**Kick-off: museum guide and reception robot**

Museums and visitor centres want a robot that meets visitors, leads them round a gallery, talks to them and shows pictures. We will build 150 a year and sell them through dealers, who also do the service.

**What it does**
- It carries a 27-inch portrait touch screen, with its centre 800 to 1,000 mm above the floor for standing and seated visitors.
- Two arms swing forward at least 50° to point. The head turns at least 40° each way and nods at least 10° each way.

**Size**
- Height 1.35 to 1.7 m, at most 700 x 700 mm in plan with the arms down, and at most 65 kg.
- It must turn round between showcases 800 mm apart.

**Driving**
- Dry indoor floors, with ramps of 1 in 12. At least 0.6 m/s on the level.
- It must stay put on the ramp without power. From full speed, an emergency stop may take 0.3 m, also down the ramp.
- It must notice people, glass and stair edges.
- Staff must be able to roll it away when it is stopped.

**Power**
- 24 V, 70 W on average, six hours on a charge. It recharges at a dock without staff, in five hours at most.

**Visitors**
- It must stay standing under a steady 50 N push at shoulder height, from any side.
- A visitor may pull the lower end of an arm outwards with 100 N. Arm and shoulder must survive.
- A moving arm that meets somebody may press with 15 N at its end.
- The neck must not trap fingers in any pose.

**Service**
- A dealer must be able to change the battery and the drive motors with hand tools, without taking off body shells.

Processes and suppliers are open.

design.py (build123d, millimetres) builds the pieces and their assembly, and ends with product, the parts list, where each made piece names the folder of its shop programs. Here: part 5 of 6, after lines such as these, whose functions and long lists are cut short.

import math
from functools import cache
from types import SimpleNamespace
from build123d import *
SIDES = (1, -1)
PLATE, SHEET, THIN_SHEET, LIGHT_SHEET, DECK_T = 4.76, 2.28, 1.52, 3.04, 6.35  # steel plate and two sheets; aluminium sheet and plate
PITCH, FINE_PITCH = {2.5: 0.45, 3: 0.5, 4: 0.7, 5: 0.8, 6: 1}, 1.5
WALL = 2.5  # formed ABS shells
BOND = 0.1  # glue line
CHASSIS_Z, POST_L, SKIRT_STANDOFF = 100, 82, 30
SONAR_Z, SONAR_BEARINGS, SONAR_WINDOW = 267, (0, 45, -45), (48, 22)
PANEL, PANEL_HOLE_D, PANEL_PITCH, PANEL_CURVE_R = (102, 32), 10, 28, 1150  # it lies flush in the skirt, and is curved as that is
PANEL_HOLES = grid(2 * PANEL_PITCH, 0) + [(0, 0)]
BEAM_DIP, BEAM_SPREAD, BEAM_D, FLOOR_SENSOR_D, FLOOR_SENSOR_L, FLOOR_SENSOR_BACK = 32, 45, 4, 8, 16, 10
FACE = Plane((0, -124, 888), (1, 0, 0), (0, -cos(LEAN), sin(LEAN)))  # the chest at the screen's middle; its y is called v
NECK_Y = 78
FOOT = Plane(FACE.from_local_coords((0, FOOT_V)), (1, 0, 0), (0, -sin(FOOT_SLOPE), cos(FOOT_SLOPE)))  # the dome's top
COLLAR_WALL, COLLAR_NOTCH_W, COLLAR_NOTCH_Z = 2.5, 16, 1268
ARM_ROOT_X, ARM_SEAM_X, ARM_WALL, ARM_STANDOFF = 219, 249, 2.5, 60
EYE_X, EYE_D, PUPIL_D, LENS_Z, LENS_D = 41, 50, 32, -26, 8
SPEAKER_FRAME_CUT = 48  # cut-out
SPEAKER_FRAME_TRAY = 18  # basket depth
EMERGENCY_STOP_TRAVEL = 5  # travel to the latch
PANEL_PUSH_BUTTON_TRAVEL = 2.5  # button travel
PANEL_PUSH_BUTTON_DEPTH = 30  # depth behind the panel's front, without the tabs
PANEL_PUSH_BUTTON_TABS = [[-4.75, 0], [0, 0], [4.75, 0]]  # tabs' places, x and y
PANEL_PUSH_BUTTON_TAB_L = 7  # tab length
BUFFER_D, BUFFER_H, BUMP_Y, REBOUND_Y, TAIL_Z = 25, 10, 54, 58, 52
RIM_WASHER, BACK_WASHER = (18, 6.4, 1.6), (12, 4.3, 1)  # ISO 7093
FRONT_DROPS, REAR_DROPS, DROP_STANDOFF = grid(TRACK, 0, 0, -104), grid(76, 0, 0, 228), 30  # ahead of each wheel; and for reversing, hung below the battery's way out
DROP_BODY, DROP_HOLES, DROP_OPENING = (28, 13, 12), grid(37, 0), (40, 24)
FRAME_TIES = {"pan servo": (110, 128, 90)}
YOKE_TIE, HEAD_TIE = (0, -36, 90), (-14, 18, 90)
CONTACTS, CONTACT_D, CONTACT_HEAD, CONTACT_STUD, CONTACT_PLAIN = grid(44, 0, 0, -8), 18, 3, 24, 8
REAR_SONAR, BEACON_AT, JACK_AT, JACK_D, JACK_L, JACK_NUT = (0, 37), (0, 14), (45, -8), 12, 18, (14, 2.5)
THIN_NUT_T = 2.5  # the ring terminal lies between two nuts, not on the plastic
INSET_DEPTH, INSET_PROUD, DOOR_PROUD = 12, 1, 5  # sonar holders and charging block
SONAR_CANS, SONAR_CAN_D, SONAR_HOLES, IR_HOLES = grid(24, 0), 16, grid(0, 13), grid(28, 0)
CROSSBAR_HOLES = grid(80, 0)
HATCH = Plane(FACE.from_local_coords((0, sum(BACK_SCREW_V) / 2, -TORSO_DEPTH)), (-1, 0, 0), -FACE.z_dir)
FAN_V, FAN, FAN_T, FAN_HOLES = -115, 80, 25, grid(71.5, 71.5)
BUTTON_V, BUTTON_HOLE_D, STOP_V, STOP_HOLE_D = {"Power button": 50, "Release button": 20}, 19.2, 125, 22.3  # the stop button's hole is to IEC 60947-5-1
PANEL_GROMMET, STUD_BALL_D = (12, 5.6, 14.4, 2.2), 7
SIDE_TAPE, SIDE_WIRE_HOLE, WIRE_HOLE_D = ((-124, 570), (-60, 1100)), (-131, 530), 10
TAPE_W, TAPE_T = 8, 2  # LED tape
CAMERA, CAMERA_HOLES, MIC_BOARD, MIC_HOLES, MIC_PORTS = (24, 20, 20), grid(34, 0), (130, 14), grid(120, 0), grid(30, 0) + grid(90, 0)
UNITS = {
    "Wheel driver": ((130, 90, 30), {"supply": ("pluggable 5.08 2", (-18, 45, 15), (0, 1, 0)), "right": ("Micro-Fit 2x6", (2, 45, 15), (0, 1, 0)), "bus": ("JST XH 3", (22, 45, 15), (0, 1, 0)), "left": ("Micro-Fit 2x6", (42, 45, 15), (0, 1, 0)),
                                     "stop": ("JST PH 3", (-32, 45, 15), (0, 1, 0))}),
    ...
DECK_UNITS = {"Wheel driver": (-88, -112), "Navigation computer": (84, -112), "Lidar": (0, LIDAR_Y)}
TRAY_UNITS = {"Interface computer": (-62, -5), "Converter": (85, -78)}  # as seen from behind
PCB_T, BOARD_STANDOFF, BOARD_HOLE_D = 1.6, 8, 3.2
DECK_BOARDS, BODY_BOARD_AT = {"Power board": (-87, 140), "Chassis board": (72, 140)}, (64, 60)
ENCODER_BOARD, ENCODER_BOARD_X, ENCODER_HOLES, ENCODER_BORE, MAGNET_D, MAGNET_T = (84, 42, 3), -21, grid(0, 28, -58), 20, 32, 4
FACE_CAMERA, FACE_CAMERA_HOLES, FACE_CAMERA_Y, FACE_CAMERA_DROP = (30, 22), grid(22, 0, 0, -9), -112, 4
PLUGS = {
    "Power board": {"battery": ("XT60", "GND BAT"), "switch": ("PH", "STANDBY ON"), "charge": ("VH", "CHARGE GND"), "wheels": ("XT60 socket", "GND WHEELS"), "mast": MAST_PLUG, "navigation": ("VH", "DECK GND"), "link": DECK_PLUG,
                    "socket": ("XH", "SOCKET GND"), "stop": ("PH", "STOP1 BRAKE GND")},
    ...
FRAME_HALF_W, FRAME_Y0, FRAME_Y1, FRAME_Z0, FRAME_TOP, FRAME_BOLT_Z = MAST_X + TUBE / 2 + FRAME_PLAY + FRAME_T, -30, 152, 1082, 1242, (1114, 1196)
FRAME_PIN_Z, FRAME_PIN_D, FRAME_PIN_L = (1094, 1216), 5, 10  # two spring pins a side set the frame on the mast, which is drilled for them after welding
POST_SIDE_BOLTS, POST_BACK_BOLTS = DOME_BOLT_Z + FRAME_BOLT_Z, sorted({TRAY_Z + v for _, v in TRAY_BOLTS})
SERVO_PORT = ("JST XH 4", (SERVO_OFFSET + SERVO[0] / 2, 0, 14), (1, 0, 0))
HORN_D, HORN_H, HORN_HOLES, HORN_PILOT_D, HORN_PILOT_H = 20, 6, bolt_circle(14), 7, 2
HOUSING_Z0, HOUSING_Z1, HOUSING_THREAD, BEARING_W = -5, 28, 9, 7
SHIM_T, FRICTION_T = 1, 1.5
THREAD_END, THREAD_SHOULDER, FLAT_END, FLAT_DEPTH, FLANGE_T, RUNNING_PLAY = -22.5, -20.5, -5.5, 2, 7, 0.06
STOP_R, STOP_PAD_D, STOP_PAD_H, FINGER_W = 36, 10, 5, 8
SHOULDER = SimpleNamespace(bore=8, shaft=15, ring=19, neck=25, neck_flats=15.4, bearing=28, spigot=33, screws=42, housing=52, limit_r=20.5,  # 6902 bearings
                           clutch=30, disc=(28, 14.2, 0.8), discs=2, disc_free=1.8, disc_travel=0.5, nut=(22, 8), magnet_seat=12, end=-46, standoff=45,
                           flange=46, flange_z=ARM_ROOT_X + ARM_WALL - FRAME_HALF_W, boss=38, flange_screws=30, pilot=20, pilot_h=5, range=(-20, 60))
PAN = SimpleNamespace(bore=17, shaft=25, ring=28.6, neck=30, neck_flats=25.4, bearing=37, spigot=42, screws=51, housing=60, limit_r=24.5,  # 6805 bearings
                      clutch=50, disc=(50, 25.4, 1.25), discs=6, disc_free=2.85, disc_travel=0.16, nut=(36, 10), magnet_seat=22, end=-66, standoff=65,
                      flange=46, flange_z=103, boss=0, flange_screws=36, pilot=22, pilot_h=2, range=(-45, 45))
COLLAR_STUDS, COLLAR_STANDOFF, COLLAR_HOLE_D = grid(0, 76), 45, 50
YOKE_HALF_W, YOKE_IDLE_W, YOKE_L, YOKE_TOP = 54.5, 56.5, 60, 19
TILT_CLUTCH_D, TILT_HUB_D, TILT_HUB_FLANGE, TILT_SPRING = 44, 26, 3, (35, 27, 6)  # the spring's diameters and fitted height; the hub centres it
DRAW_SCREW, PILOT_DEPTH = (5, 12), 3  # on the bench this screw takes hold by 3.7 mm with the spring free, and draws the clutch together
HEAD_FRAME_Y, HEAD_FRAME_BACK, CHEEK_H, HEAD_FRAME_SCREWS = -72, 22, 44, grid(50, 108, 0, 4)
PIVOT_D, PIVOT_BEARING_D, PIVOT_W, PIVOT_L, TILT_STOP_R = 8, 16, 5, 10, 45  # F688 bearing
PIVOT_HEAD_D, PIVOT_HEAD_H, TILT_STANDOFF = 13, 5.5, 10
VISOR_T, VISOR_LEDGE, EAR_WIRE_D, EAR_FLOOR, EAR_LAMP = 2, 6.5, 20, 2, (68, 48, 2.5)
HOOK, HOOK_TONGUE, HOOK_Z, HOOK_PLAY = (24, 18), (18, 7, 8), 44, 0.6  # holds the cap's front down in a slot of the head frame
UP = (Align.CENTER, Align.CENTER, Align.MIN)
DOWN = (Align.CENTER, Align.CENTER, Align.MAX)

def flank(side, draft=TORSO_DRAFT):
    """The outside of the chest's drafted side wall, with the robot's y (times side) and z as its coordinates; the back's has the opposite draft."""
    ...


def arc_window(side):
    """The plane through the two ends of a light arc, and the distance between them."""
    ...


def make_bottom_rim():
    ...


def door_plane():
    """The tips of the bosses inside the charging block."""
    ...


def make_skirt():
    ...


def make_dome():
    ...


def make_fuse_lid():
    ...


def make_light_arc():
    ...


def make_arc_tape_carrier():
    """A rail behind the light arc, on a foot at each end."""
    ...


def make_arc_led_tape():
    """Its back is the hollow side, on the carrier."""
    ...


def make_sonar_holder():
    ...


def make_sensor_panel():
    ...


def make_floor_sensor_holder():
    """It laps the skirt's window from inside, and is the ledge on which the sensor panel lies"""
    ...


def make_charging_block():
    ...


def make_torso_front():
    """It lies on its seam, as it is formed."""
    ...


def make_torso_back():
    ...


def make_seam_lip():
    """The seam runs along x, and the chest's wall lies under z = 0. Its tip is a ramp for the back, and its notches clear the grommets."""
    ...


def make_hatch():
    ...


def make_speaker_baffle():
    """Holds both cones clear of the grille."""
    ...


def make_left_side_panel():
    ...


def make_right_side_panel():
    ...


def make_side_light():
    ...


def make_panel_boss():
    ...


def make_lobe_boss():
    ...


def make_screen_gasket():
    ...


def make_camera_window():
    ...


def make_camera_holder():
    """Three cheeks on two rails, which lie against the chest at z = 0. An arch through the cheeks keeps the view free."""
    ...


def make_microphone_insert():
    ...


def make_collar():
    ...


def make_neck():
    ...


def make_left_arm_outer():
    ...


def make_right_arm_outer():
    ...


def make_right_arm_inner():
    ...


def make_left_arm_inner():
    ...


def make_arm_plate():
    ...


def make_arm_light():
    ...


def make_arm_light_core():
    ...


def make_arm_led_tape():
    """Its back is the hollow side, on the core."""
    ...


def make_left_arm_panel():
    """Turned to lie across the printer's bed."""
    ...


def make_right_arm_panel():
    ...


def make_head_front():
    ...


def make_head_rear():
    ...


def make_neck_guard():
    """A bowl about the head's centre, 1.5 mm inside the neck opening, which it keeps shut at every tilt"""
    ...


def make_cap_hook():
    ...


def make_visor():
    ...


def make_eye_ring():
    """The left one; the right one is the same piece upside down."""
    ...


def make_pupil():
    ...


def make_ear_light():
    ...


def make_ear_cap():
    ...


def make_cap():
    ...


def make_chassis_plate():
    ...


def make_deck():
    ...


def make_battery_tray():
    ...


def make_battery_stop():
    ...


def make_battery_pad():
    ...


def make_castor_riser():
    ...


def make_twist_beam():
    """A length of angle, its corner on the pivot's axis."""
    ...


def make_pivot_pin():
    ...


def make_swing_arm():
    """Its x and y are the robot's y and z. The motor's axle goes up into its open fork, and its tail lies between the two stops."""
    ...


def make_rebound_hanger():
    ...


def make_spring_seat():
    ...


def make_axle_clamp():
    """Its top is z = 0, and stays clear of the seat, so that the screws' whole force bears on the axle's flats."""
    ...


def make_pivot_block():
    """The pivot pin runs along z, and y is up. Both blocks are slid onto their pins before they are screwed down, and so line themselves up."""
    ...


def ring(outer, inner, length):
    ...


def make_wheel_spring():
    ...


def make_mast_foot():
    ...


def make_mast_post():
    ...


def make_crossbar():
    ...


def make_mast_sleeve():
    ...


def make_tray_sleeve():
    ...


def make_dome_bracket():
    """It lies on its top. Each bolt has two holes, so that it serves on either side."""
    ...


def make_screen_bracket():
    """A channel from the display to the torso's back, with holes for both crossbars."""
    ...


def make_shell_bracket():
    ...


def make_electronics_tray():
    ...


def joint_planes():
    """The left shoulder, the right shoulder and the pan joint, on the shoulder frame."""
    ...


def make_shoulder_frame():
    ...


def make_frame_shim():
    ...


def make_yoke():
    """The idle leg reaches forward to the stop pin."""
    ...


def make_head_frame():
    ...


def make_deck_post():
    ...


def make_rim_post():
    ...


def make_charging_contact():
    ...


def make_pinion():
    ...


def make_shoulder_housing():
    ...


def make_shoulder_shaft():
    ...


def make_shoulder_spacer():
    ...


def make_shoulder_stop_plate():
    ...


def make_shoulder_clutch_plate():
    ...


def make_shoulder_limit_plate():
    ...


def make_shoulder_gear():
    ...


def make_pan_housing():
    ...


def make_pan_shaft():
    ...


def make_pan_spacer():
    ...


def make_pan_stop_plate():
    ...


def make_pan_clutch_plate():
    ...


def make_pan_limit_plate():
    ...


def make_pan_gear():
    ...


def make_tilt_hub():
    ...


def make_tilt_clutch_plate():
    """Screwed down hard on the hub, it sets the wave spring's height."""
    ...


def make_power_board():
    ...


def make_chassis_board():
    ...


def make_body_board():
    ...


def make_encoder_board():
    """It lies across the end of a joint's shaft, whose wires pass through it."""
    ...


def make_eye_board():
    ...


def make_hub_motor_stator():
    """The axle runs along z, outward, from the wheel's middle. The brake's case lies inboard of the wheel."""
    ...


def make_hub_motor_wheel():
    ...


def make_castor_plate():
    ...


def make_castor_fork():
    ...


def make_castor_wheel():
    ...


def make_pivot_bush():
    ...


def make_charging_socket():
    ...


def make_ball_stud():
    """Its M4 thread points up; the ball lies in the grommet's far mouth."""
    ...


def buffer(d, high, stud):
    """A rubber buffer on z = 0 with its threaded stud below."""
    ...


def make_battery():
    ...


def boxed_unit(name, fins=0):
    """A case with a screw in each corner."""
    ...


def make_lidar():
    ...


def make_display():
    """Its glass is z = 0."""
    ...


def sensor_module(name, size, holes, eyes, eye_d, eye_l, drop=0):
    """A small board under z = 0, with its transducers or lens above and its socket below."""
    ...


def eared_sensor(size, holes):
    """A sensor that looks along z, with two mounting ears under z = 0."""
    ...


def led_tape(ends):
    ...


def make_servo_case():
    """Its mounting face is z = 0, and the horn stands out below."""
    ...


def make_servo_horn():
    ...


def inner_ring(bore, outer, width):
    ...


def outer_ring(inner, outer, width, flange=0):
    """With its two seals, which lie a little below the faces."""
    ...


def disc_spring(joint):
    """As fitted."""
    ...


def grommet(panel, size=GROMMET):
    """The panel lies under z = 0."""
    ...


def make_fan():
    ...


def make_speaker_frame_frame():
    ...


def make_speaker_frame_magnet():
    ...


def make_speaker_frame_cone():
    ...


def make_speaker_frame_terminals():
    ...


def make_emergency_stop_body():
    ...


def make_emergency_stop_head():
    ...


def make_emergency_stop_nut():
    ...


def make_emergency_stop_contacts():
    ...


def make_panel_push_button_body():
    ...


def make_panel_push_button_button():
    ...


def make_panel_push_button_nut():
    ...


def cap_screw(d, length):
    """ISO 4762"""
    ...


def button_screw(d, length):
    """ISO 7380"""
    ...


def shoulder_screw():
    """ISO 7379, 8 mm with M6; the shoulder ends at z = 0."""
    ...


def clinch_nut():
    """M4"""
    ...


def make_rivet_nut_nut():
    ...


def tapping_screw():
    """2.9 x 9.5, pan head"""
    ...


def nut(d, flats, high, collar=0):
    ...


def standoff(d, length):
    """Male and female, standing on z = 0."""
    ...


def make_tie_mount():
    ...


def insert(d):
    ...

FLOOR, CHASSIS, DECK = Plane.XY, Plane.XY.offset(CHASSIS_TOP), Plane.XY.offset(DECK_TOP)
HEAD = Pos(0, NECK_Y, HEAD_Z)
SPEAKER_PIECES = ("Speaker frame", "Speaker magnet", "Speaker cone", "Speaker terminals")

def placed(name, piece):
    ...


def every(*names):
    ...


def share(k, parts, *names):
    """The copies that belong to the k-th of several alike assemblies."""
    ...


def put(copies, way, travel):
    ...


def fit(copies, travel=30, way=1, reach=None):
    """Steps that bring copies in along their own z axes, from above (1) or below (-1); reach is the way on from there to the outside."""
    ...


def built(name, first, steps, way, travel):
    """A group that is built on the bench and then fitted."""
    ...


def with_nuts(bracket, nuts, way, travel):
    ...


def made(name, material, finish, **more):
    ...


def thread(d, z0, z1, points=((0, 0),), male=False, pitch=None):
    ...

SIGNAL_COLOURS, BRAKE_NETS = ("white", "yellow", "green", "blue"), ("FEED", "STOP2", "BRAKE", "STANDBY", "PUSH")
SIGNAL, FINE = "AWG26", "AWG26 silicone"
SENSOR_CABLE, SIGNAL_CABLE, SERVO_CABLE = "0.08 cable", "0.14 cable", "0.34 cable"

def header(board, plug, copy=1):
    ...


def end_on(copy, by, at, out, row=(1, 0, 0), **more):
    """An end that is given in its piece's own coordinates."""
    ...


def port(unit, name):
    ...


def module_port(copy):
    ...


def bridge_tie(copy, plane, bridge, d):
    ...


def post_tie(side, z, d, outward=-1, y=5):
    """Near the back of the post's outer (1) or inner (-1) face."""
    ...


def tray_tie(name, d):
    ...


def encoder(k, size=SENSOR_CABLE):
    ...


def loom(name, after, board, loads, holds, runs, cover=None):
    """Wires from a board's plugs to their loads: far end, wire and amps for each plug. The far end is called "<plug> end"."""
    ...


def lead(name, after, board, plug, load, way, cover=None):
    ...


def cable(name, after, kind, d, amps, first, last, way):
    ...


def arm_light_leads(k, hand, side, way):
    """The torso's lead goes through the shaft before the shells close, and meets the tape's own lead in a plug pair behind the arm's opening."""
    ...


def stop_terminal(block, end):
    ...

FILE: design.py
def torso_harnesses():
    after, computer, outward = "Display screw-4", "Interface computer", (0, 1, 0)
    servos = {name: (end_on(f"Servo-{k}", *SERVO_PORT, outward), SERVO_CABLE, 0.6) for k, name in enumerate(("left shoulder", "right shoulder", "head pan"), 1)}
    side_tapes = [(end_on(copy, "lead", (*SIDE_TAPE[0], TAPE_T / 2), (0, -1, 0)), SIGNAL, 0.1) for copy in every("Side LED tape")]
    cameras = [end_on("Depth camera-1", "lead", (0, -CAMERA[1] / 2, 5), (0, -1, 0)), end_on("Depth camera-2", "lead", (0, 0, -PCB_T), (0, 0, -1))]
    tabs = Vector((PANEL_PUSH_BUTTON_TABS[0][0] + PANEL_PUSH_BUTTON_TABS[1][0]) / 2, 0, -PANEL_PUSH_BUTTON_DEPTH - PANEL_PUSH_BUTTON_TAB_L)
    power, release = (end_on(f"{name} body-1", "solder", tabs, (0, 0, -1), pitch=PANEL_PUSH_BUTTON_TABS[2][0]) for name in BUTTON_V)
    return [
        lead("Mast loom", "Mast screw-8", "Power board", "mast", (header("Body board", "mast") | {"after": "@tray"}, "AWG20 silicone", 2.7),
             [155, (-90, 85, 250), (-118, 28, 250), post_tie(-1, 280, 8), 100, (-123, 18, 330), post_tie(-1, 368, 8), 167, post_tie(-1, 530, 8), 150, (-123, 18, 602), post_tie(-1, 670, 8), 265, (-126, 30, 730), (-130, 58, 790), (-116, 75, 860)], "braid"),
        cable("Network cable", "Mast screw-8", "Cat6 cable", 5, 0.1, port("Navigation computer", "network"), port(computer, "network") | {"after": "@tray"},
              [115, (108, -2, 224), post_tie(1, 280, 5), 95, (124, 16, 330), post_tie(1, 368, 5), 147, post_tie(1, 510, 5), 155, (124, 16, 602), post_tie(1, 655, 5), 125]),
        lead("Converter lead", after, "Body board", "converter", (end_on("Converter-1", "lead", (-10, UNITS["Converter"][0][1] / 2, 14), outward), "AWG18 silicone", 3.6), [110, (-73, 66, 865), (-75, 36, 830)]),
        lead("Computer supply", after, "Body board", "computer", (port(computer, "supply"), "AWG18 silicone", 1.5), [105, (-34, 66, 868), (-48, 50, 842)]),
        lead("Display supply", after, "Body board", "display", (port("Display", "supply"), "AWG18 silicone", 2.1), [340, (-54, 76, 860), (-58, 60, 730), (-80, 0, 692)], "twisted"),
        lead("Body serial", after, "Body board", "serial", (port(computer, "serial"), SENSOR_CABLE, 0.01), [95, (-2, 56, 908), (18, 42, 932)]),
        cable("Video cable", after, "HDMI cable", 5, 0.1, port("Display", "video"), port(computer, "video"), [145, (26, 2, 705)]),
        cable("Touch cable", after, "USB cable", 4, 0.2, port("Display", "touch"), port(computer, "touch"), [155, (50, 2, 705)]),
        cable("Modem cable", after, "USB cable", 4, 0.6, port("Modem", "data"), port(computer, "modem"), [135]),
        cable("Floor camera cable", "@chest", "USB cable", 4, 0.3, cameras[0], port(computer, "depth 1"), [225, (40, -95, 505), (95, -40, 490), post_tie(1, 540, 4, y=-6), 255, (110, 24, 605)]),
        cable("Upper camera cable", "@chest", "USB cable", 4, 0.3, cameras[1], port(computer, "depth 2"), [250, (10, -75, 490), (90, -30, 475), post_tie(1, 525, 4, y=-16), 275, (100, 20, 605)]),
        cable("Microphone cable", "@chest", "USB cable", 3, 0.1, module_port("Microphone array-1"), port(computer, "microphones"), [315, (30, -30, 1200), (95, -5, 1090), (104, 18, 1020), tray_tie("microphones", 3), 45]),
        loom("Left servo loom", after, "Body board", {plug: servos[plug] for plug in ("left shoulder", "head pan")} | {"encoder 1": encoder(1)},
             {"tray": tray_tie("left servos", 9), "frame": bridge_tie("Shoulder frame-1", FLOOR.offset(FRAME_TOP), FRAME_TIES["pan servo"], 5)},
             [["left shoulder", 145, (-10, 58, 950), (50, 34, 950), "tray"], ["head pan", 180, (-25, 68, 955), (50, 38, 950), "tray"], ["tray", 345, (90, 24, 1012), (105, 65, 1075), (135, 165, 1150), (165, 175, 1190), "left shoulder end"],
              ["tray", 380, (88, 28, 1012), (88, 65, 1075), (95, 170, 1190), (108, 168, 1238), "frame", 75, (114, 90, 1254), "head pan end"],
              ["encoder 1", 185, (-10, 72, 925), (50, 42, 950), "tray"], ["tray", 215, (87, 33, 1012), (72, 57, 1110), "encoder 1 end"]]),
        loom("Right servo loom", after, "Body board", {"right shoulder": servos["right shoulder"], "encoder 2": encoder(2), "encoder 3": encoder(3)}, {"tray": tray_tie("right servo", 8)},
             [["right shoulder", 150, (-96, 66, 935), (-104, 48, 908), (-114, 26, 935), "tray"], ["encoder 2", 155, (-90, 70, 925), (-112, 34, 958), "tray"], ["encoder 3", 155, (-80, 76, 925), (-110, 38, 958), "tray"],
              ["tray", 340, (-110, 60, 1075), (-135, 165, 1150), (-165, 175, 1190), "right shoulder end"], ["tray", 215, (-100, 40, 1040), (-72, 57, 1115), "encoder 2 end"],
              ["tray", 230, (-96, 45, 1040), (-42, 78, 1120), "encoder 3 end"]]),
        lead("Left side light lead", "@chest", "Body board", "side 1", side_tapes[0], [415, (20, 68, 918), (145, 50, 915), (156, 5, 840), post_tie(1, 712, 2, 1), 145, post_tie(1, 575, 2, 1), 215, (165, -70, 530), (186, -131, 530), (197, -130, 536)]),
        lead("Right side light lead", "@chest", "Body board", "side 2", side_tapes[1], [265, (-140, 50, 915), (-156, 5, 840), post_tie(-1, 712, 2, 1), 145, post_tie(-1, 575, 2, 1), 215, (-165, -70, 530), (-186, -131, 530), (-197, -130, 536)]),
        *arm_light_leads(*HANDS[0], [270, (20, 64, 942), (120, 50, 965), post_tie(1, 1045, 2)]),
        *arm_light_leads(*HANDS[1], [140, (-126, 50, 965), post_tie(-1, 1045, 2)]),
        lead("Fan lead", "Back screw-4", "Body board", "fan", (end_on("Fan-1", "lead", (FAN / 2, -20, FAN_T - 5), (1, 0, 0), outward), SIGNAL, 0.09), [255, (-105, 90, 885), (-75, 90, 760)]),
        lead("Release lead", "Back screw-4", "Body board", "release", (release, SIGNAL, 0.5), [185, (-90, 70, 880), (-40, 80, 840)], "twisted"),
        {"name": "Button lead", "after": "Back screw-4",
         "ends": {"plug": header("Body board", "buttons"), "power": power,
                  **{f"{name} {k}": stop_terminal(side, end) for name, end in (("feed", -1), ("stop", 1)) for k, side in enumerate(SIDES, 1)}},
         "holds": {"fork": {"at": (-55, 92, 905), "along": (1, 0, 0)}},
         "runs": [["plug", 105, (-100, 80, 900), "fork"], ["fork", 75, "power"], ["fork", 75, "feed 1"], ["fork", 85, "feed 2"], ["fork", 125, (-28, 104, 985), "stop 1"], ["fork", 140, (-14, 96, 990), "stop 2"]],
         "wires": [[net, f"plug.{k}", far, f"{SIGNAL} {SIGNAL_COLOURS[k % 4]}", 0.5]
                   for k, (net, far) in enumerate(zip(PLUGS["Body board"]["buttons"][1].split(), ("feed 1.1", "feed 2.1", "stop 1.1", "stop 2.1", "power.1", "power.2")), 1)]},
        {"name": "Speaker lead", "after": "Back screw-4",
         "ends": {"plug": port(computer, "speakers"), **{f"speaker {k}": end_on(f"Speaker terminals-{k}", "solder", (0, 0.8 - SPEAKER_FRAME_CUT / 2, -SPEAKER_FRAME_TRAY - 1.25), (0, -1, 0), pitch=6) for k in (1, 2)}},
         "holds": {"fork": {"at": (35, 85, 880), "along": (0, 0, 1)}},
         "runs": [["plug", 110, (42, 55, 935), "fork"], ["fork", 65, "speaker 1"], ["fork", 95, "speaker 2"]],
         "wires": [[f"SPEAKER{k}{sign}", f"plug.{2 * k - 2 + pin}", f"speaker {k}.{pin}", f"AWG24 {colour}", 1.1] for k in (1, 2) for pin, sign, colour in ((1, "P", "red"), (2, "N", "black"))]},
    ]


def head_harnesses():
    yoke, frame = (Plane(HEAD * plane.location) for plane in (Plane.YZ.offset(-YOKE_IDLE_W), Plane.XZ.offset(-HEAD_FRAME_Y - LIGHT_SHEET - 4.6)))
    neck = loom("Neck loom", "@visor", "Body board", {"head tilt": (end_on("Servo-4", *SERVO_PORT, (0, 1, 0)), "AWG22 silicone", 0.6), "eyes": (header("Eye board", "supply"), FINE, 0.08), "encoder 4": encoder(4, "AWG28 silicone")},
                {"tray": tray_tie("neck", 6), "yoke": bridge_tie("Yoke-1", yoke, YOKE_TIE, 6), "frame": bridge_tie("Head frame-1", frame, HEAD_TIE, 4)},
                [["head tilt", 140, (-55, 56, 948), (4, 34, 948), "tray"], ["eyes", 155, (-60, 60, 938), (4, 36, 945), "tray"], ["camera", 130, (68, 44, 956), (25, 26, 942), "tray"],
                 ["tray", 470, (4, 32, 1013), (2, 38, 1050), (0, NECK_Y, 1190), (0, NECK_Y, 1345), (-28, NECK_Y, 1366), "yoke"], ["yoke", 155, (-35, NECK_Y + 8, 1408), (25, NECK_Y + 8, 1360), "head tilt end"],
                 ["yoke", 165, (-42, 58, 1440), (-22, 30, 1475), "frame"], ["frame", 55, (-6, 8, 1416), "eyes end"], ["frame", 85, (-6, 8, 1400), "camera end"],
                 ["encoder 4", 175, (-45, 72, 925), (6, 40, 948), "tray"], ["frame", 160, (-28, 22, 1400), (-70, 32, 1390), (-98, 40, 1404), "encoder 4 end"]])
    neck["runs"] = [{"via": run, "cover": "braid"} if run[0] == "tray" else run for run in neck["runs"]]
    neck["ends"] |= {"camera": port("Interface computer", "camera"), "camera end": module_port("Face camera-1")}
    neck["cables"] = [{"kind": "USB flex cable", "d": 2.5, "from": "camera", "to": "camera end", "amps": 0.2}]
    ears = [lead(f"Ear lead {k}", "Ear lamp-2", "Eye board", f"ear {k}", (end_on(f"Ear lamp-{k}", "lead", (side * EAR_WIRE_D / 4, 0, 0), (0, 0, -1), (0, 1, 0)), SIGNAL, 0.02), [150, (side * 60, -3, 1420), (side * 88, 14, 1440), (side * 96, 62, 1438)])
            for k, side in enumerate(SIDES, 1)]
    return [neck, *ears]


WHITE, GREY, OPAL_BLUE = "#eceae6 paint", "#55565c paint", "#38b6ff plastic"
HUB_MOTOR = "5.5-inch brushless hub motor 24 V 100 W, 4 N m rated, 10 N m peak, with encoder, spring-applied brake 4 N m (24 V 5 W to release) and polyurethane tyre"
CASTOR = "swivel castor, top plate 60 x 60 for M5, 63 x 22 polyurethane, 16 offset, 60 kg"
BUFFER = f"rubber buffer {BUFFER_D} x {BUFFER_H} with M6 stud"
SMALL_BUFFER = f"rubber buffer {STOP_PAD_D} x {STOP_PAD_H} with M4 stud"
STUD_GROMMET, BALL_STUD = "rubber grommet for a 12 mm hole, 12 x 5.6, 2.5 mm panel", "ball stud M4, 7 mm ball"
JACK = "panel DC socket 5.5 x 2.5, M12, 5 A, with nut and leads"
RIVET_NUT = "blind rivet nut M4, flat head, sheet 0.5-3, steel"
M4_INSERT = "knurled heat-set insert M4 x 8, for a 5.6 mm hole"
SERVO_ITEM = "bus servo 24 V, 353:1 steel gears, 12-bit magnetic encoder, 1.4 N m rated, 4.4 N m stall"
STOP_BUTTON = "emergency stop button 22 mm, 40 mm head, twist release, 2 NC"
POWER_BUTTON = "panel push button 19 mm, latching, flush, 5 A"
RELEASE_BUTTON = "panel push button 19 mm, momentary, flush, 5 A"
LOUDSPEAKER = "full-range loudspeaker 52 x 52 x 32, 4 ohm, 5 W"
BUTTONS = {"Emergency stop head": ("Emergency stop body-1", EMERGENCY_STOP_TRAVEL), **{name: (f"{name} body-1", PANEL_PUSH_BUTTON_TRAVEL) for name in BUTTON_V}}
ABOVE, BELOW, AHEAD, BEHIND, LEFT, RIGHT = (0, 0, 1), (0, 0, -1), (0, -1, 0), (0, 1, 0), (1, 0, 0), (-1, 0, 0)
HANDS = [(0, "left", 1), (1, "right", -1)]
GEARED = {"left shoulder": RIGHT, "right shoulder": RIGHT, "head pan": ABOVE}
SLEEVED_TUBES = sorted(every("Mast post") * len(POST_SIDE_BOLTS)) + sorted(every("Crossbar")[1:] * len(CROSSBAR_HOLES))
ON_SHAFT = ("shaft", "bearing inner", "spacer", "shim", "stop plate", "friction washer", "gear", "clutch plate", "disc spring", "lock nut", "limit plate", "encoder magnet")


def axle_steps():
    steps = []
    for k, _, side in HANDS:
        steps += [put(share(k, 2, "Swing arm"), (side, 0, 0), 40), *fit(share(k, 2, "Pivot pin", "Spring seat"))]
    for k, hand, side in HANDS:
        steps += built(f"{hand} pivot", f"Pivot block-{k + 1}", fit(share(k, 2, "Pivot bush"), way=-1), (side, 0, 0), 40)
    return [*built("swing axle", "Twist beam-1", steps + fit(share(0, 2, "Spring guide")), BELOW, 160), *fit(every("Pivot block screw")),
            *[step for k, hand, _ in HANDS for step in built(f"{hand} hanger", f"Rebound hanger-{k + 1}", fit(share(k, 2, "Rebound stop"), 10), BELOW, 100)], *fit(every("Hanger screw"))]


def wheel_steps():
    """Motors and castors go in through the rim's openings, and come out the same way."""
    return [*[put(share(k, 2, "Hub motor stator", "Hub motor wheel"), BELOW, 130) for k in range(2)], put(every("Axle clamp"), BELOW, 70), *fit(every("Axle clamp screw"), 70),
            put(every("Castor riser"), BELOW, 90), *[put(share(k, 4, "Castor plate", "Castor fork", "Castor wheel"), BELOW, 80) for k in range(4)], *fit(every("Castor screw"), 90)]


def door_steps():
    """The battery goes in through the skirt, and the charging block closes the opening."""
    fittings = [*fit(["Infrared receiver-1", "Sonar-4"], way=-1), *fit(every("Receiver screw", "Charging contact", "Charging socket") + share(3, 4, "Sonar screw")),
                *fit(every("Contact thin nut", "Socket nut")), *fit(every("Contact nut"))]
    return [put(["Battery-1"], BEHIND, 360), *built("rear stop", "Battery stop-2", fit(["Battery pad-2"], 10), BEHIND, 110), *fit(share(1, 2, "Battery stop screw")),
            *built("door", "Charging block-1", fittings, door_plane().z_dir, 40), *fit(every("Door screw"))]


def joint_steps(k, joint, i, count):
    """The k-th geared joint, which is the i-th of its size."""
    def parts(piece):
        return share(i, count, f"{joint} {piece}")

    outer, inner, shims, washers, discs = (parts(piece) for piece in ("bearing outer", "bearing inner", "shim", "friction washer", "disc spring"))
    stack = [shims[0], *parts("stop plate"), washers[0], *parts("gear"), washers[1], *parts("clutch plate"), *discs, *parts("lock nut")]
    cartridge = [*fit([outer[0], inner[0]], way=-1), *fit(parts("spacer"), 40), *fit([outer[1], inner[1]]),
                 *fit([shims[1], *share(k, 3, "Limit screw")]), put(parts("limit plate"), joint_planes()[k].z_dir, 30), *fit(parts("shaft"), 70)]
    return [*built(f"cartridge {k + 1}", parts("housing")[0], cartridge, joint_planes()[k].z_dir, 80), *fit(share(k, 3, "Housing screw", "Stop pad")),
            *fit(share(k, 4, "Servo", "Servo horn"), 120), *fit(share(k, 4, "Servo screw")), *[put([copy], -joint_planes()[k].z_dir, 70) for copy in stack],
            *fit(share(k, 3, "Pinion"), way=-1), *fit(share(k, 3, "Pinion screw")),
            *fit(parts("encoder magnet"), 10, way=-1), *fit(parts("standoff"), 10), *fit(share(k, 4, "Encoder board"), 10), *fit(share(k, 4, "Encoder screw"))]


def arm_steps(k, hand, side):
    """An arm is wired and closed on the bench, and goes on and comes off whole."""
    outward, name = (side, 0, 0), hand.capitalize()
    fittings = [*fit(share(k, 2, "Side light"), way=side), *fit(share(k, 2, "Panel boss", "Lobe boss"), way=-1), *fit(share(k, 2, "Panel insert")), *fit(share(k, 2, "Panel stud"), way=-1)]
    light = [put(share(k, 2, "Arm light core"), outward, 20), put(share(k, 2, "Arm LED tape"), outward, 20)]
    arm = [put(share(k, 2, "Arm plate"), outward, 40), *fit(share(k, 2, "Arm standoff")), *built(f"{hand} arm light", f"{name} arm outer-1", light, outward, 50), *fit(share(k, 2, "Arm light screw"))]
    return [*fit(share(k, 2, "Panel grommet"), 10), *built(f"{hand} side panel", f"{name} side panel-1", fittings, flank(side).z_dir, 60),
            *built(f"{hand} arm", f"{name} arm inner-1", arm, outward, 40), *fit(share(k, 2, "Arm flange screw"), 90),
            *built(f"{hand} arm panel", f"{name} arm panel-1", [put(share(k, 2, "Arm light"), (-side, 0, 0), 10)], outward, 20)]


def assembly_order():
    """Screws that clamp metal to metal take medium thread lock; those in plastic take none."""
    return [
        {"put": ["Chassis plate-1"]},
        put(every("Deck post"), ABOVE, 20), put(every("Rim post"), BELOW, 110), *fit(every("Post screw")),
        *fit(every("Drop standoff")), put(share(0, 2, "Drop sensor"), ABOVE, 100), put(share(1, 2, "Drop sensor"), BELOW, 60), *fit(every("Drop sensor screw")),
        put(["Battery tray-1"], ABOVE, 100), *built("front stop", "Battery stop-1", fit(["Battery pad-1"], 10), ABOVE, 100), *fit(share(0, 2, "Battery stop screw")),
        *fit(every("Bump stop")), *axle_steps(),
        put(["Bottom rim-1"], BELOW, 100), *fit(every("Rim washer")), *fit(every("Rim screw")), *wheel_steps(),
        put(every("Wheel spring"), ABOVE, 50),
        *built("deck", "Deck-1", [*fit(share(1, 2, "Spring guide") + every("Deck grommet", "Deck standoff", "Skirt standoff")), *fit(every(*DECK_UNITS, *DECK_BOARDS), 60), *fit(every("Deck unit screw", "Deck board screw"), 60)], ABOVE, 50),
        *fit(every("Deck screw")),
        *built("mast", "Mast post-1", [put(every("Crossbar"), LEFT, 30), put(["Mast post-2"], LEFT, 30), put(every("Mast foot"), BELOW, 30), *fit(every("Mast sleeve")), *fit(every("Tray sleeve"), 60)], ABOVE, 80), *fit(every("Mast screw")),
        *built("skirt", "Skirt-1", [
            *[put([f"Light arc-{k + 1}"], arc_window(side)[0].z_dir, 60) for k, _, side in HANDS],
            *[step for k, hand, side in HANDS for step in built(f"{hand} arc tape", f"Arc tape carrier-{k + 1}", fit(share(k, 2, "Arc LED tape"), 15), -arc_window(side)[0].z_dir, 40)],
            *fit(["Floor sensor holder-1"], way=-1), *fit(every("Sensor panel", "Door nut")), *fit(every("Floor sensor")[:2], 20, -1, (0, 60, 0)), *fit(["Floor sensor-3"], way=-1), *fit(every("Skirt tie mount"))], ABOVE, 1100),
        *fit(every("Skirt screw")), *door_steps(),
        *[step for k, _, side in HANDS for step in with_nuts(f"Dome bracket-{k + 1}", share(k, 2, "Dome clinch nut"), (side, 0, 0), 120)],
        *fit(every("Dome bracket bolt"), 50), *fit(every("Dome bracket nut")),
        *built("dome", "Dome-1", [*fit(every("Sonar holder", "Lid nut")), *fit(every("Sonar")[:3], way=-1), *fit(every("Sonar screw")[:6] + every("Dome tie mount"))], ABOVE, 950), *fit(every("Dome screw")),
        *with_nuts("Screen bracket-1", share(0, 2, "Back clinch nut") + every("Modem clinch nut"), ABOVE, 200), *with_nuts("Screen bracket-2", share(1, 2, "Back clinch nut"), ABOVE, 200), *fit(["Loom grommet-1"]),
        *fit(every("Screen bracket bolt"), 120, reach=(0, -300, 0)), *fit(every("Screen bracket nut")), *fit(["Modem-1"], 60), *fit(every("Modem screw")),
        *built("tray", "Electronics tray-1", [*fit(every("Tray clinch nut")), *fit(every("Tray standoff", *TRAY_UNITS)), *fit(["Body board-1"]), *fit(every("Tray unit screw", "Body board screw"), 50)], BEHIND, 300),
        *fit(every("Tray bolt"), 75), *fit(every("Tray nut")),
        *built("shoulders", "Shoulder frame-1", [*joint_steps(0, "Shoulder", 0, 2), *joint_steps(1, "Shoulder", 1, 2), *joint_steps(2, "Pan", 0, 1)], ABOVE, 160),
        put(every("Frame shim"), AHEAD, 50), *fit(every("Frame pin")), *fit(every("Frame bolt"), 50), *fit(every("Frame nut")),
        *built("display", "Display-1", [*[step for k in range(4) for step in with_nuts(f"Shell bracket-{k + 1}", share(k, 4, "Front clinch nut"), -FACE.z_dir, 30)],
                                        *fit(every("Shell bracket screw"))], FACE.z_dir, 250), *fit(every("Display screw")),
        *built("chest", "Torso front-1", [
            *fit(["Screen gasket-1"], 200), *fit(["Camera window-1"]), *fit(every("Camera holder", "Microphone insert"), 60, way=-1), *fit(every("Depth camera", "Microphone array"), way=-1),
            *fit(every("Depth camera screw", "Microphone screw")), put(["Side LED tape-1"], LEFT, 20), put(["Side LED tape-2"], RIGHT, 20),
            *fit(every("Seam lip"), 10)], -FOOT.y_dir, 380),
        *fit(every("Front screw")),
        put(["Torso back-1"], FOOT.y_dir, 450), *fit(every("Back washer")), *fit(every("Back screw")),
        *[step for hand in HANDS for step in arm_steps(*hand)],
        *fit(every("Collar standoff"), 60), put(every("Collar stud"), ABOVE, 30), *built("collar", "Collar-1", [*fit(every("Collar grommet")), *fit(["Neck-1"]), *fit(every("Neck screw"))], ABOVE, 120),
        *built("yoke", "Yoke-1", [put(["Neck guard-1"], BELOW, 20), *fit(every("Guard screw")), *fit(share(3, 4, "Servo", "Servo horn"), 20), *fit(share(3, 4, "Servo screw"))], ABOVE, 20), *fit(every("Yoke screw"), 14),
        {"group": "head frame", "steps": [{"put": ["Head frame-1"]}, *fit(every("Tilt bearing outer", "Tilt bearing inner")), *fit(["Tilt friction washer-1"], way=-1), *fit(["Tilt hub-1"], way=-1),
                                          *[put([copy], LEFT, 30) for copy in ("Tilt friction washer-2", "Tilt shim-1", "Tilt wave spring-1", "Tilt clutch plate-1", "Tilt draw screw-1")]]},
        {"put": ["@head frame"], "path": [[HORN_PILOT_H + 0.3, 0, 0], [0, -80, 0]]},
        *fit(every("Horn screw", "Tilt pivot", "Tilt stop pin")), *fit(every("Tilt pivot nut"), 15),
        *fit(every("Tilt encoder magnet", "Tilt standoff")), *fit(["Encoder board-4"]), *fit(share(3, 4, "Encoder screw")),
        *built("face", "Head front-1", fit(every("Face insert", "Head insert"), 60), AHEAD, 140), *fit(every("Face screw")),
        *built("visor", "Visor-1", [put(every("Eye ring"), AHEAD, 40), put(every("Pupil"), AHEAD, 30), put(["Face camera-1"], BEHIND, 70), *fit(every("Face camera screw")),
                                    put(["Eye board-1"], BEHIND, 60), *fit(every("Eye board screw"))], AHEAD, 90),
        *built("back of head", "Head rear-1", fit(every("Cap nut")), BEHIND, 140), *fit(every("Head screw"), 90),
        *fit(every("Ear light")), *fit(every("Ear lamp")), *fit(every("Ear cap")),
        {"group": "cap", "steps": [{"put": ["Cap-1"]}, put(["Cap hook-1"], BELOW, 110)]}, {"put": ["@cap"], "path": [[0, HOOK_TONGUE[1], 0], [0, 0, 80]]}, *fit(every("Cap screw")),
        *built("hatch", "Hatch-1", [
            *fit(every("Fan", "Speaker baffle")), *fit(share(0, 2, *SPEAKER_PIECES), way=-1), *fit(share(1, 2, *SPEAKER_PIECES), way=-1), *fit(every("Fan screw", "Speaker screw")), *fit(every("Speaker nut"), 40),
            *fit(every("Emergency stop body", "Emergency stop head")), *[put(every(f"{name} body", name), HATCH.z_dir, 45) for name in BUTTON_V],
            *fit(every("Emergency stop nut", "Power button nut", "Release button nut"), 45, way=-1),
            *fit(["Emergency stop contacts-1"], way=-1)], HATCH.z_dir, 80),
        *fit(every("Hatch screw")), put(["Fuse lid-1"], BEHIND, 80), *fit(every("Lid screw")),
    ]


if __name__ == "__main__":
    assembly = Compound(children=[
        *placed("Chassis plate", make_chassis_plate()),  # Chassis plate
        *placed("Deck", make_deck()),  # Deck
        *placed("Deck post", make_deck_post()),  # Deck post
        *placed("Rim post", make_rim_post()),  # Rim post
        *placed("Battery tray", make_battery_tray()),  # Battery tray
        *placed("Battery stop", make_battery_stop()),  # Battery stop
        *placed("Battery pad", make_battery_pad()),  # Battery pad
        *placed("Castor riser", make_castor_riser()),  # Castor riser
        *placed("Twist beam", make_twist_beam()),  # Twist beam
        *placed("Pivot pin", make_pivot_pin()),  # Pivot pin
        *placed("Swing arm", make_swing_arm()),  # Swing arm
        *placed("Rebound hanger", make_rebound_hanger()),  # Rebound hanger
        *placed("Axle clamp", make_axle_clamp()),  # Axle clamp
        *placed("Spring seat", make_spring_seat()),  # Spring seat
        *placed("Pivot block", make_pivot_block()),  # Pivot block
        *placed("Wheel spring", make_wheel_spring()),  # Wheel spring
        *placed("Bottom rim", make_bottom_rim()),  # Bottom rim
        *placed("Skirt", make_skirt()),  # Skirt
        *placed("Dome", make_dome()),  # Dome
        *placed("Fuse lid", make_fuse_lid()),  # Fuse lid
        *placed("Light arc", make_light_arc()),  # Light arc
        *placed("Arc tape carrier", make_arc_tape_carrier()),  # Arc tape carrier
        *placed("Sensor panel", make_sensor_panel()),  # Sensor panel
        *placed("Floor sensor holder", make_floor_sensor_holder()),  # Floor sensor holder
        *placed("Charging block", make_charging_block()),  # Charging block
        *placed("Charging contact", make_charging_contact()),  # Charging contact
        *placed("Sonar holder", make_sonar_holder()),  # Sonar holder
        *placed("Dome bracket", make_dome_bracket()),  # Dome bracket
        *placed("Mast foot", make_mast_foot()),  # Mast foot
        *placed("Mast post", make_mast_post()),  # Mast post
        *placed("Crossbar", make_crossbar()),  # Crossbar
        *placed("Mast sleeve", make_mast_sleeve()),  # Mast sleeve
        *placed("Tray sleeve", make_tray_sleeve()),  # Tray sleeve
        *placed("Screen bracket", make_screen_bracket()),  # Screen bracket
        *placed("Shell bracket", make_shell_bracket()),  # Shell bracket
        *placed("Electronics tray", make_electronics_tray()),  # Electronics tray
        *placed("Torso front", make_torso_front()),  # Torso front
        *placed("Torso back", make_torso_back()),  # Torso back
        *placed("Seam lip", make_seam_lip()),  # Seam lip
        *placed("Hatch", make_hatch()),  # Hatch
        *placed("Speaker baffle", make_speaker_baffle()),  # Speaker baffle
        *placed("Screen gasket", make_screen_gasket()),  # Screen gasket
        *placed("Camera window", make_camera_window()),  # Camera window
        *placed("Camera holder", make_camera_holder()),  # Camera holder
        *placed("Microphone insert", make_microphone_insert()),  # Microphone insert
        *placed("Left side panel", make_left_side_panel()),  # Left side panel
        *placed("Right side panel", make_right_side_panel()),  # Right side panel
        *placed("Side light", make_side_light()),  # Side light
        *placed("Panel boss", make_panel_boss()),  # Panel boss
        *placed("Lobe boss", make_lobe_boss()),  # Lobe boss
        *placed("Collar", make_collar()),  # Collar
        *placed("Neck", make_neck()),  # Neck
        *placed("Shoulder frame", make_shoulder_frame()),  # Shoulder frame
        *placed("Frame shim", make_frame_shim()),  # Frame shim
        *placed("Pinion", make_pinion()),  # Pinion
        *placed("Shoulder housing", make_shoulder_housing()),  # Shoulder housing
        *placed("Shoulder shaft", make_shoulder_shaft()),  # Shoulder shaft
        *placed("Shoulder spacer", make_shoulder_spacer()),  # Shoulder spacer
        *placed("Shoulder stop plate", make_shoulder_stop_plate()),  # Shoulder stop plate
        *placed("Shoulder clutch plate", make_shoulder_clutch_plate()),  # Shoulder clutch plate
        *placed("Shoulder limit plate", make_shoulder_limit_plate()),  # Shoulder limit plate
        *placed("Shoulder gear", make_shoulder_gear()),  # Shoulder gear
        *placed("Pan housing", make_pan_housing()),  # Pan housing
        *placed("Pan shaft", make_pan_shaft()),  # Pan shaft
        *placed("Pan spacer", make_pan_spacer()),  # Pan spacer
        *placed("Pan stop plate", make_pan_stop_plate()),  # Pan stop plate
        *placed("Pan clutch plate", make_pan_clutch_plate()),  # Pan clutch plate
        *placed("Pan limit plate", make_pan_limit_plate()),  # Pan limit plate
        *placed("Pan gear", make_pan_gear()),  # Pan gear
        *placed("Left arm inner", make_left_arm_inner()),  # Left arm inner
        *placed("Right arm inner", make_right_arm_inner()),  # Right arm inner
        *placed("Left arm outer", make_left_arm_outer()),  # Left arm outer
        *placed("Right arm outer", make_right_arm_outer()),  # Right arm outer
        *placed("Arm plate", make_arm_plate()),  # Arm plate
        *placed("Arm light", make_arm_light()),  # Arm light
        *placed("Arm light core", make_arm_light_core()),  # Arm light core
        *placed("Left arm panel", make_left_arm_panel()),  # Left arm panel
        *placed("Right arm panel", make_right_arm_panel()),  # Right arm panel
        *placed("Yoke", make_yoke()),  # Yoke
        *placed("Neck guard", make_neck_guard()),  # Neck guard
        *placed("Tilt hub", make_tilt_hub()),  # Tilt hub
        *placed("Tilt clutch plate", make_tilt_clutch_plate()),  # Tilt clutch plate
        *placed("Head frame", make_head_frame()),  # Head frame
        *placed("Head front", make_head_front()),  # Head front
        *placed("Head rear", make_head_rear()),  # Head rear
        *placed("Cap hook", make_cap_hook()),  # Cap hook
        *placed("Visor", make_visor()),  # Visor
        *placed("Eye ring", make_eye_ring()),  # Eye ring
        *placed("Pupil", make_pupil()),  # Pupil
        *placed("Ear light", make_ear_light()),  # Ear light
        *placed("Ear cap", make_ear_cap()),  # Ear cap
        *placed("Cap", make_cap()),  # Cap
        *placed("Power board", make_power_board()),  # Power board
        *placed("Chassis board", make_chassis_board()),  # Chassis board
        *placed("Body board", make_body_board()),  # Body board
        *placed("Eye board", make_eye_board()),  # Eye board
        *placed("Encoder board", make_encoder_board()),  # Encoder board
        *placed("Hub motor stator", make_hub_motor_stator()),  # Hub motor stator
        *placed("Hub motor wheel", make_hub_motor_wheel()),  # Hub motor wheel
        *placed("Castor plate", make_castor_plate()),  # Castor plate
        *placed("Castor fork", make_castor_fork()),  # Castor fork
        *placed("Castor wheel", make_castor_wheel()),  # Castor wheel
        *placed("Rim washer", ring(*RIM_WASHER)),  # Rim washer
        *placed("Back washer", ring(*BACK_WASHER)),  # Back washer
        *placed("Skirt tie mount", make_tie_mount()),  # Skirt tie mount
        *placed("Dome tie mount", make_tie_mount()),  # Dome tie mount
        *placed("Deck grommet", grommet(DECK_T)),  # Deck grommet
        *placed("Loom grommet", grommet(SHEET)),  # Loom grommet
        *placed("Panel grommet", grommet(WALL, PANEL_GROMMET)),  # Panel grommet
        *placed("Panel stud", make_ball_stud()),  # Panel stud
        *placed("Collar stud", make_ball_stud()),  # Collar stud
        *placed("Collar grommet", grommet(COLLAR_WALL, PANEL_GROMMET)),  # Collar grommet
        *placed("Pivot bush", make_pivot_bush()),  # Pivot bush
        *placed("Bump stop", buffer(BUFFER_D, BUFFER_H, 6)),  # Bump stop
        *placed("Rebound stop", buffer(STOP_PAD_D, STOP_PAD_H, 4)),  # Rebound stop
        *placed("Spring guide", buffer(BUFFER_D, BUFFER_H, 6)),  # Spring guide
        *placed("Stop pad", buffer(STOP_PAD_D, STOP_PAD_H, 4)),  # Stop pad
        *placed("Battery", make_battery()),  # Battery
        *placed("Wheel driver", boxed_unit("Wheel driver", fins=12)),  # Wheel driver
        *placed("Navigation computer", boxed_unit("Navigation computer", fins=11)),  # Navigation computer
        *placed("Lidar", make_lidar()),  # Lidar
        *placed("Drop sensor", eared_sensor(DROP_BODY, DROP_HOLES)),  # Drop sensor
        *placed("Floor sensor", Cylinder(FLOOR_SENSOR_D / 2, FLOOR_SENSOR_L, align=DOWN)),  # Floor sensor
        *placed("Charging socket", make_charging_socket()),  # Charging socket
        *placed("Socket nut", nut(JACK_D, *JACK_NUT)),  # Socket nut

        *placed("Sonar", sensor_module("Sonar", (SONAR_WINDOW[0] - 4, SONAR_WINDOW[1] - 2), SONAR_HOLES, SONAR_CANS, SONAR_CAN_D, INSET_DEPTH - 1)),  # Sonar
        *placed("Infrared receiver", sensor_module("Infrared receiver", (3 * PANEL_PITCH, 16), IR_HOLES, PANEL_HOLES, PANEL_HOLE_D - 0.5, INSET_DEPTH - 2)),  # Infrared receiver
        *placed("Arc LED tape", make_arc_led_tape()),  # Arc LED tape
        *placed("Side LED tape", led_tape(SIDE_TAPE)),  # Side LED tape
        *placed("Arm LED tape", make_arm_led_tape()),  # Arm LED tape
        *placed("Ear lamp", Box(*EAR_LAMP, align=UP)),  # Ear lamp
        *placed("Display", make_display()),  # Display
        *placed("Interface computer", boxed_unit("Interface computer", fins=12)),  # Interface computer
        *placed("Converter", boxed_unit("Converter", fins=5)),  # Converter
        *placed("Modem", boxed_unit("Modem")),  # Modem
        *placed("Depth camera", eared_sensor(CAMERA, CAMERA_HOLES)),  # Depth camera
        *placed("Microphone array", sensor_module("Microphone array", MIC_BOARD, MIC_HOLES, MIC_PORTS, 2, 1)),  # Microphone array
        *placed("Face camera", sensor_module("Face camera", FACE_CAMERA, FACE_CAMERA_HOLES, [(0, 0)], LENS_D, 15, FACE_CAMERA_DROP)),  # Face camera
        *placed("Fan", make_fan()),  # Fan
        *placed("Speaker frame", make_speaker_frame_frame()),  # Speaker frame
        *placed("Speaker magnet", make_speaker_frame_magnet()),  # Speaker magnet
        *placed("Speaker cone", make_speaker_frame_cone()),  # Speaker cone
        *placed("Speaker terminals", make_speaker_frame_terminals()),  # Speaker terminals
        *placed("Emergency stop body", make_emergency_stop_body()),  # Emergency stop body
        *placed("Emergency stop head", make_emergency_stop_head()),  # Emergency stop head
        *placed("Emergency stop nut", make_emergency_stop_nut()),  # Emergency stop nut
        *placed("Emergency stop contacts", make_emergency_stop_contacts()),  # Emergency stop contacts
        *placed("Power button body", make_panel_push_button_body()),  # Power button body
        *placed("Power button", make_panel_push_button_button()),  # Power button
        *placed("Power button nut", make_panel_push_button_nut()),  # Power button nut
        *placed("Release button body", make_panel_push_button_body()),  # Release button body
        *placed("Release button", make_panel_push_button_button()),  # Release button
        *placed("Release button nut", make_panel_push_button_nut()),  # Release button nut
        *placed("Servo", make_servo_case()),  # Servo
        *placed("Servo horn", make_servo_horn()),  # Servo horn
        *placed("Tilt bearing inner", inner_ring(PIVOT_D, 10.6, PIVOT_W)),  # Tilt bearing inner
        *placed("Tilt bearing outer", outer_ring(10.6, PIVOT_BEARING_D, PIVOT_W, flange=18)),  # Tilt bearing outer
        *placed("Tilt pivot", shoulder_screw()),  # Tilt pivot
        *placed("Tilt stop pin", shoulder_screw()),  # Tilt stop pin
        *placed("Shoulder shim", ring(SHOULDER.shaft + 6, SHOULDER.shaft + 0.1, SHIM_T)),  # Shoulder shim
        *placed("Shoulder friction washer", ring(SHOULDER.clutch, SHOULDER.shaft + 0.2, FRICTION_T)),  # Shoulder friction washer
        *placed("Shoulder disc spring", disc_spring(SHOULDER)),  # Shoulder disc spring
        *placed("Pan shim", ring(PAN.shaft + 6, PAN.shaft + 0.1, SHIM_T)),  # Pan shim
        *placed("Pan friction washer", ring(PAN.clutch, PAN.shaft + 0.2, FRICTION_T)),  # Pan friction washer
        *placed("Pan disc spring", disc_spring(PAN)),  # Pan disc spring
        *placed("Tilt friction washer", ring(TILT_CLUTCH_D, TILT_HUB_D + 0.2, FRICTION_T)),  # Tilt friction washer
        *placed("Tilt shim", ring(37, TILT_HUB_D + 0.1, SHIM_T)),  # Tilt shim
        *placed("Tilt wave spring", ring(*TILT_SPRING)),  # Tilt wave spring
        *placed("Shoulder encoder magnet", ring(MAGNET_D, SHOULDER.magnet_seat + BOND, MAGNET_T)),  # Shoulder encoder magnet
        *placed("Pan encoder magnet", ring(MAGNET_D, PAN.magnet_seat + BOND, MAGNET_T)),  # Pan encoder magnet
        *placed("Tilt encoder magnet", ring(MAGNET_D, PIVOT_HEAD_D + BOND, MAGNET_T)),  # Tilt encoder magnet
        *placed("Shoulder standoff", standoff(3, SHOULDER.standoff)),  # Shoulder standoff
        *placed("Pan standoff", standoff(3, PAN.standoff)),  # Pan standoff
        *placed("Tilt standoff", standoff(3, TILT_STANDOFF)),  # Tilt standoff
        *placed("Frame pin", ring(FRAME_PIN_D, FRAME_PIN_D - 2, FRAME_PIN_L)),  # Frame pin
        *placed("Deck standoff", standoff(3, BOARD_STANDOFF)),  # Deck standoff
        *placed("Drop standoff", standoff(3, DROP_STANDOFF)),  # Drop standoff
        *placed("Tray standoff", standoff(3, BOARD_STANDOFF)),  # Tray standoff
        *placed("Skirt standoff", standoff(4, SKIRT_STANDOFF)),  # Skirt standoff
        *placed("Collar standoff", standoff(4, COLLAR_STANDOFF)),  # Collar standoff
        *placed("Arm standoff", standoff(4, ARM_STANDOFF)),  # Arm standoff
        *placed("Shoulder bearing inner", inner_ring(SHOULDER.shaft, SHOULDER.ring, BEARING_W)),  # Shoulder bearing inner
        *placed("Shoulder bearing outer", outer_ring(SHOULDER.ring, SHOULDER.bearing, BEARING_W)),  # Shoulder bearing outer
        *placed("Pan bearing inner", inner_ring(PAN.shaft, PAN.ring, BEARING_W)),  # Pan bearing inner
        *placed("Pan bearing outer", outer_ring(PAN.ring, PAN.bearing, BEARING_W)),  # Pan bearing outer
        *placed("Post screw", cap_screw(6, 20)),  # Post screw
        *placed("Deck screw", cap_screw(6, 20)),  # Deck screw
        *placed("Pivot block screw", cap_screw(6, 20)),  # Pivot block screw
        *placed("Mast screw", cap_screw(6, 25)),  # Mast screw
        *placed("Dome bracket bolt", cap_screw(6, 40)),  # Dome bracket bolt
        *placed("Frame bolt", cap_screw(6, 40)),  # Frame bolt
        *placed("Screen bracket bolt", cap_screw(6, 40)),  # Screen bracket bolt
        *placed("Tray bolt", cap_screw(6, 65)),  # Tray bolt
        *placed("Dome bracket nut", nut(6, 10, 5.2, 1.8)),  # Dome bracket nut
        *placed("Frame nut", nut(6, 10, 5.2, 1.8)),  # Frame nut
        *placed("Screen bracket nut", nut(6, 10, 5.2, 1.8)),  # Screen bracket nut
        *placed("Tray nut", nut(6, 10, 5.2, 1.8)),  # Tray nut
        *placed("Tilt pivot nut", nut(6, 10, 5.2, 1.8)),  # Tilt pivot nut
        *placed("Contact nut", nut(5, 8, 4.7, 1.5)),  # Contact nut
        *placed("Shoulder lock nut", nut(SHOULDER.shaft - 1, *SHOULDER.nut)),  # Shoulder lock nut
        *placed("Pan lock nut", nut(PAN.shaft - 1, *PAN.nut)),  # Pan lock nut
        *placed("Limit screw", cap_screw(5, 10)),  # Limit screw
        *placed("Tilt draw screw", cap_screw(*DRAW_SCREW)),  # Tilt draw screw
        *placed("Contact thin nut", nut(5, 8, THIN_NUT_T)),  # Contact thin nut
        *placed("Dome clinch nut", clinch_nut()),  # Dome clinch nut
        *placed("Back clinch nut", clinch_nut()),  # Back clinch nut
        *placed("Modem clinch nut", clinch_nut()),  # Modem clinch nut
        *placed("Front clinch nut", clinch_nut()),  # Front clinch nut
        *placed("Tray clinch nut", clinch_nut()),  # Tray clinch nut
        *placed("Battery stop screw", button_screw(4, 10)),  # Battery stop screw
        *placed("Hanger screw", button_screw(4, 10)),  # Hanger screw
        *placed("Speaker nut", nut(3, 5.5, 2.4)),  # Speaker nut
        *placed("Castor screw", cap_screw(5, 20)),  # Castor screw
        *placed("Axle clamp screw", cap_screw(6, 35)),  # Axle clamp screw
        *placed("Rim screw", button_screw(6, 16)),  # Rim screw
        *placed("Deck unit screw", button_screw(4, 10)),  # Deck unit screw
        *placed("Skirt screw", button_screw(4, 10)),  # Skirt screw
        *placed("Dome screw", button_screw(4, 10)),  # Dome screw
        *placed("Modem screw", button_screw(4, 10)),  # Modem screw
        *placed("Tray unit screw", button_screw(4, 10)),  # Tray unit screw
        *placed("Display screw", button_screw(4, 10)),  # Display screw
        *placed("Shell bracket screw", button_screw(4, 10)),  # Shell bracket screw
        *placed("Front screw", button_screw(4, 10)),  # Front screw
        *placed("Back screw", button_screw(4, 10)),  # Back screw
        *placed("Hatch screw", button_screw(4, 10)),  # Hatch screw
        *placed("Fan screw", button_screw(4, 10)),  # Fan screw
        *placed("Housing screw", button_screw(4, 10)),  # Housing screw
        *placed("Yoke screw", button_screw(4, 10)),  # Yoke screw
        *placed("Face screw", button_screw(4, 10)),  # Face screw
        *placed("Arm light screw", button_screw(4, 12)),  # Arm light screw
        *placed("Arm flange screw", cap_screw(4, 12)),  # Arm flange screw
        *placed("Deck board screw", button_screw(3, 6)),  # Deck board screw
        *placed("Body board screw", button_screw(3, 6)),  # Body board screw
        *placed("Encoder screw", button_screw(3, 6)),  # Encoder screw
        *placed("Drop sensor screw", button_screw(3, 6)),  # Drop sensor screw
        *placed("Servo screw", button_screw(3, 8)),  # Servo screw
        *placed("Cap screw", button_screw(4, 16)),  # Cap screw
        *placed("Head screw", button_screw(3, 8)),  # Head screw
        *placed("Lid screw", button_screw(4, 16)),  # Lid screw
        *placed("Door screw", button_screw(4, 16)),  # Door screw
        *placed("Speaker screw", button_screw(3, 12)),  # Speaker screw
        *placed("Pinion screw", cap_screw(2.5, 16)),  # Pinion screw
        *placed("Horn screw", cap_screw(2.5, 22)),  # Horn screw
        *placed("Receiver screw", tapping_screw()),  # Receiver screw
        *placed("Sonar screw", tapping_screw()),  # Sonar screw
        *placed("Depth camera screw", tapping_screw()),  # Depth camera screw
        *placed("Microphone screw", tapping_screw()),  # Microphone screw
        *placed("Eye board screw", tapping_screw()),  # Eye board screw
        *placed("Face camera screw", tapping_screw()),  # Face camera screw
        *placed("Guard screw", tapping_screw()),  # Guard screw
        *placed("Neck screw", tapping_screw()),  # Neck screw
        *placed("Panel insert", insert(4)),  # Panel insert
        *placed("Face insert", insert(4)),  # Face insert
        *placed("Head insert", insert(3)),  # Head insert
        *placed("Cap nut", make_rivet_nut_nut()),  # Cap nut
        *placed("Lid nut", make_rivet_nut_nut()),  # Lid nut
        *placed("Door nut", make_rivet_nut_nut()),  # Door nut
    ])

    product = {
        "name": "Museum guide robot",
        "yearly": 150,
        "pieces": {
            **made("Chassis plate", "mild steel S235", "black paint"),
            **made("Deck", "aluminium 6061-T6", "aluminium"),
            **made("Deck post", "aluminium 6061-T6", "aluminium"),
            **made("Rim post", "aluminium 6061-T6", "aluminium"),
            **made("Battery tray", "steel DC01", "zinc steel"),
            **made("Battery stop", "steel DC01", "zinc steel"),
            **made("Battery pad", "foam", "black rubber"),
            **made("Castor riser", "aluminium 6061-T6", "aluminium"),
            **made("Twist beam", "mild steel S235", "black paint"),
            **made("Pivot pin", "mild steel S235", "black paint"),
            **made("Swing arm", "mild steel S235", "black paint"),
            **made("Rebound hanger", "steel DC01", "zinc steel"),
            **made("Axle clamp", "aluminium 6061-T6", "aluminium"),
            **made("Spring seat", "mild steel S235", "black paint"),
            **made("Pivot block", "aluminium 6061-T6", "aluminium"),
            **made("Wheel spring", "spring steel", "steel"),
            **made("Bottom rim", "ABS", "#1e1f22 paint"),
            **made("Skirt", "ABS", WHITE),
            **made("Dome", "PA6", WHITE),
            **made("Fuse lid", "ABS", WHITE),
            **made("Light arc", "acrylic", "#ffffff plastic"),
            **made("Arc tape carrier", "acrylic", "white plastic"),
            **made("Sensor panel", "ABS", WHITE),
            **made("Floor sensor holder", "resin", "black plastic"),
            **made("Charging block", "ABS V0", "black plastic"),
            **made("Charging contact", "brass C360", "nickel", threads=thread(5, -CONTACT_STUD, -CONTACT_PLAIN, male=True)),
            **made("Sonar holder", "ABS", "black plastic"),
            **made("Dome bracket", "aluminium 5052-H32", "aluminium"),
            **made("Mast foot", "mild steel S235", "black paint"),
            **made("Mast post", "mild steel S235", "black paint"),
            **made("Crossbar", "mild steel S235", "black paint"),
            **made("Mast sleeve", "mild steel S235", "black paint"),
            **made("Tray sleeve", "mild steel S235", "black paint"),
            **made("Screen bracket", "steel DC01", "zinc steel"),
            **made("Shell bracket", "steel DC01", "zinc steel"),
            **made("Electronics tray", "aluminium 5052-H32", "aluminium"),
            **made("Torso front", "ABS", WHITE),
            **made("Torso back", "ABS", WHITE),
            **made("Seam lip", "ABS", "white plastic"),
            **made("Hatch", "aluminium 5052-H32", WHITE),
            **made("Speaker baffle", "ABS", "black plastic"),
            **made("Screen gasket", "foam", "black rubber"),
            **made("Camera window", "acrylic", "black plastic"),
            **made("Camera holder", "ABS", "black plastic"),
            **made("Microphone insert", "ABS", "black plastic"),
            **made("Left side panel", "ABS", GREY),
            **made("Right side panel", "ABS", GREY),
            **made("Side light", "acrylic", OPAL_BLUE),
            **made("Panel boss", "ABS", "black plastic"),
            **made("Lobe boss", "ABS", "black plastic"),
            **made("Collar", "ABS", GREY),
            **made("Neck", "ABS", "#dcdde0 paint"),
            **made("Shoulder frame", "structural steel S355", "zinc steel"),
            **made("Frame shim", "aluminium 5052-H32", "aluminium"),
            **made("Pinion", "brass C360", "brass"),
            **made("Shoulder housing", "aluminium 6061-T6", "aluminium"),
            **made("Shoulder shaft", "free-cutting steel 11SMnPb30", "blackened steel", threads=thread(SHOULDER.shaft - 1, SHOULDER.end + MAGNET_T, THREAD_END, male=True, pitch=FINE_PITCH)),
            **made("Shoulder spacer", "aluminium 6061-T6", "aluminium"),
            **made("Shoulder stop plate", "steel DC01", "zinc steel"),
            **made("Shoulder clutch plate", "steel DC01", "zinc steel"),
            **made("Shoulder limit plate", "mild steel S235", "zinc steel"),
            **made("Shoulder gear", "acetal (POM)", "white plastic"),
            **made("Pan housing", "aluminium 6061-T6", "aluminium"),
            **made("Pan shaft", "free-cutting steel 11SMnPb30", "blackened steel", threads=thread(PAN.shaft - 1, PAN.end + MAGNET_T, THREAD_END, male=True, pitch=FINE_PITCH)),
            **made("Pan spacer", "aluminium 6061-T6", "aluminium"),
            **made("Pan stop plate", "steel DC01", "zinc steel"),
            **made("Pan clutch plate", "steel DC01", "zinc steel"),
            **made("Pan limit plate", "mild steel S235", "zinc steel"),
            **made("Pan gear", "acetal (POM)", "white plastic"),
            **made("Left arm inner", "ABS", WHITE),
            **made("Right arm inner", "ABS", WHITE),
            **made("Left arm outer", "ABS", WHITE),
            **made("Right arm outer", "ABS", WHITE),
            **made("Arm plate", "aluminium 6061-T6", "aluminium"),
            **made("Arm light", "acrylic", OPAL_BLUE),
            **made("Arm light core", "acrylic", "white plastic"),
            **made("Left arm panel", "ABS", GREY),
            **made("Right arm panel", "ABS", GREY),
            **made("Yoke", "steel DC01", "zinc steel"),
            **made("Neck guard", "resin", "white plastic"),
            **made("Tilt hub", "free-cutting steel 11SMnPb30", "blackened steel"),
            **made("Tilt clutch plate", "steel DC01", "zinc steel"),
            **made("Head frame", "aluminium 5052-H32", "aluminium"),
            **made("Head front", "ABS", WHITE),
            **made("Head rear", "ABS", WHITE),
            **made("Cap hook", "ABS", "black plastic"),
            **made("Visor", "ABS", "#0b0b0e plastic"),
            **made("Eye ring", "resin", "#bfe8ff plastic"),
            **made("Pupil", "resin", "#0b0b0e plastic"),
            **made("Ear light", "resin", OPAL_BLUE),
            **made("Ear cap", "resin", GREY),
            **made("Cap", "ABS", "#aeaca9 paint"),
            **made("Power board", "FR4", "green plastic"),
            **made("Chassis board", "FR4", "green plastic"),
            **made("Body board", "FR4", "green plastic"),
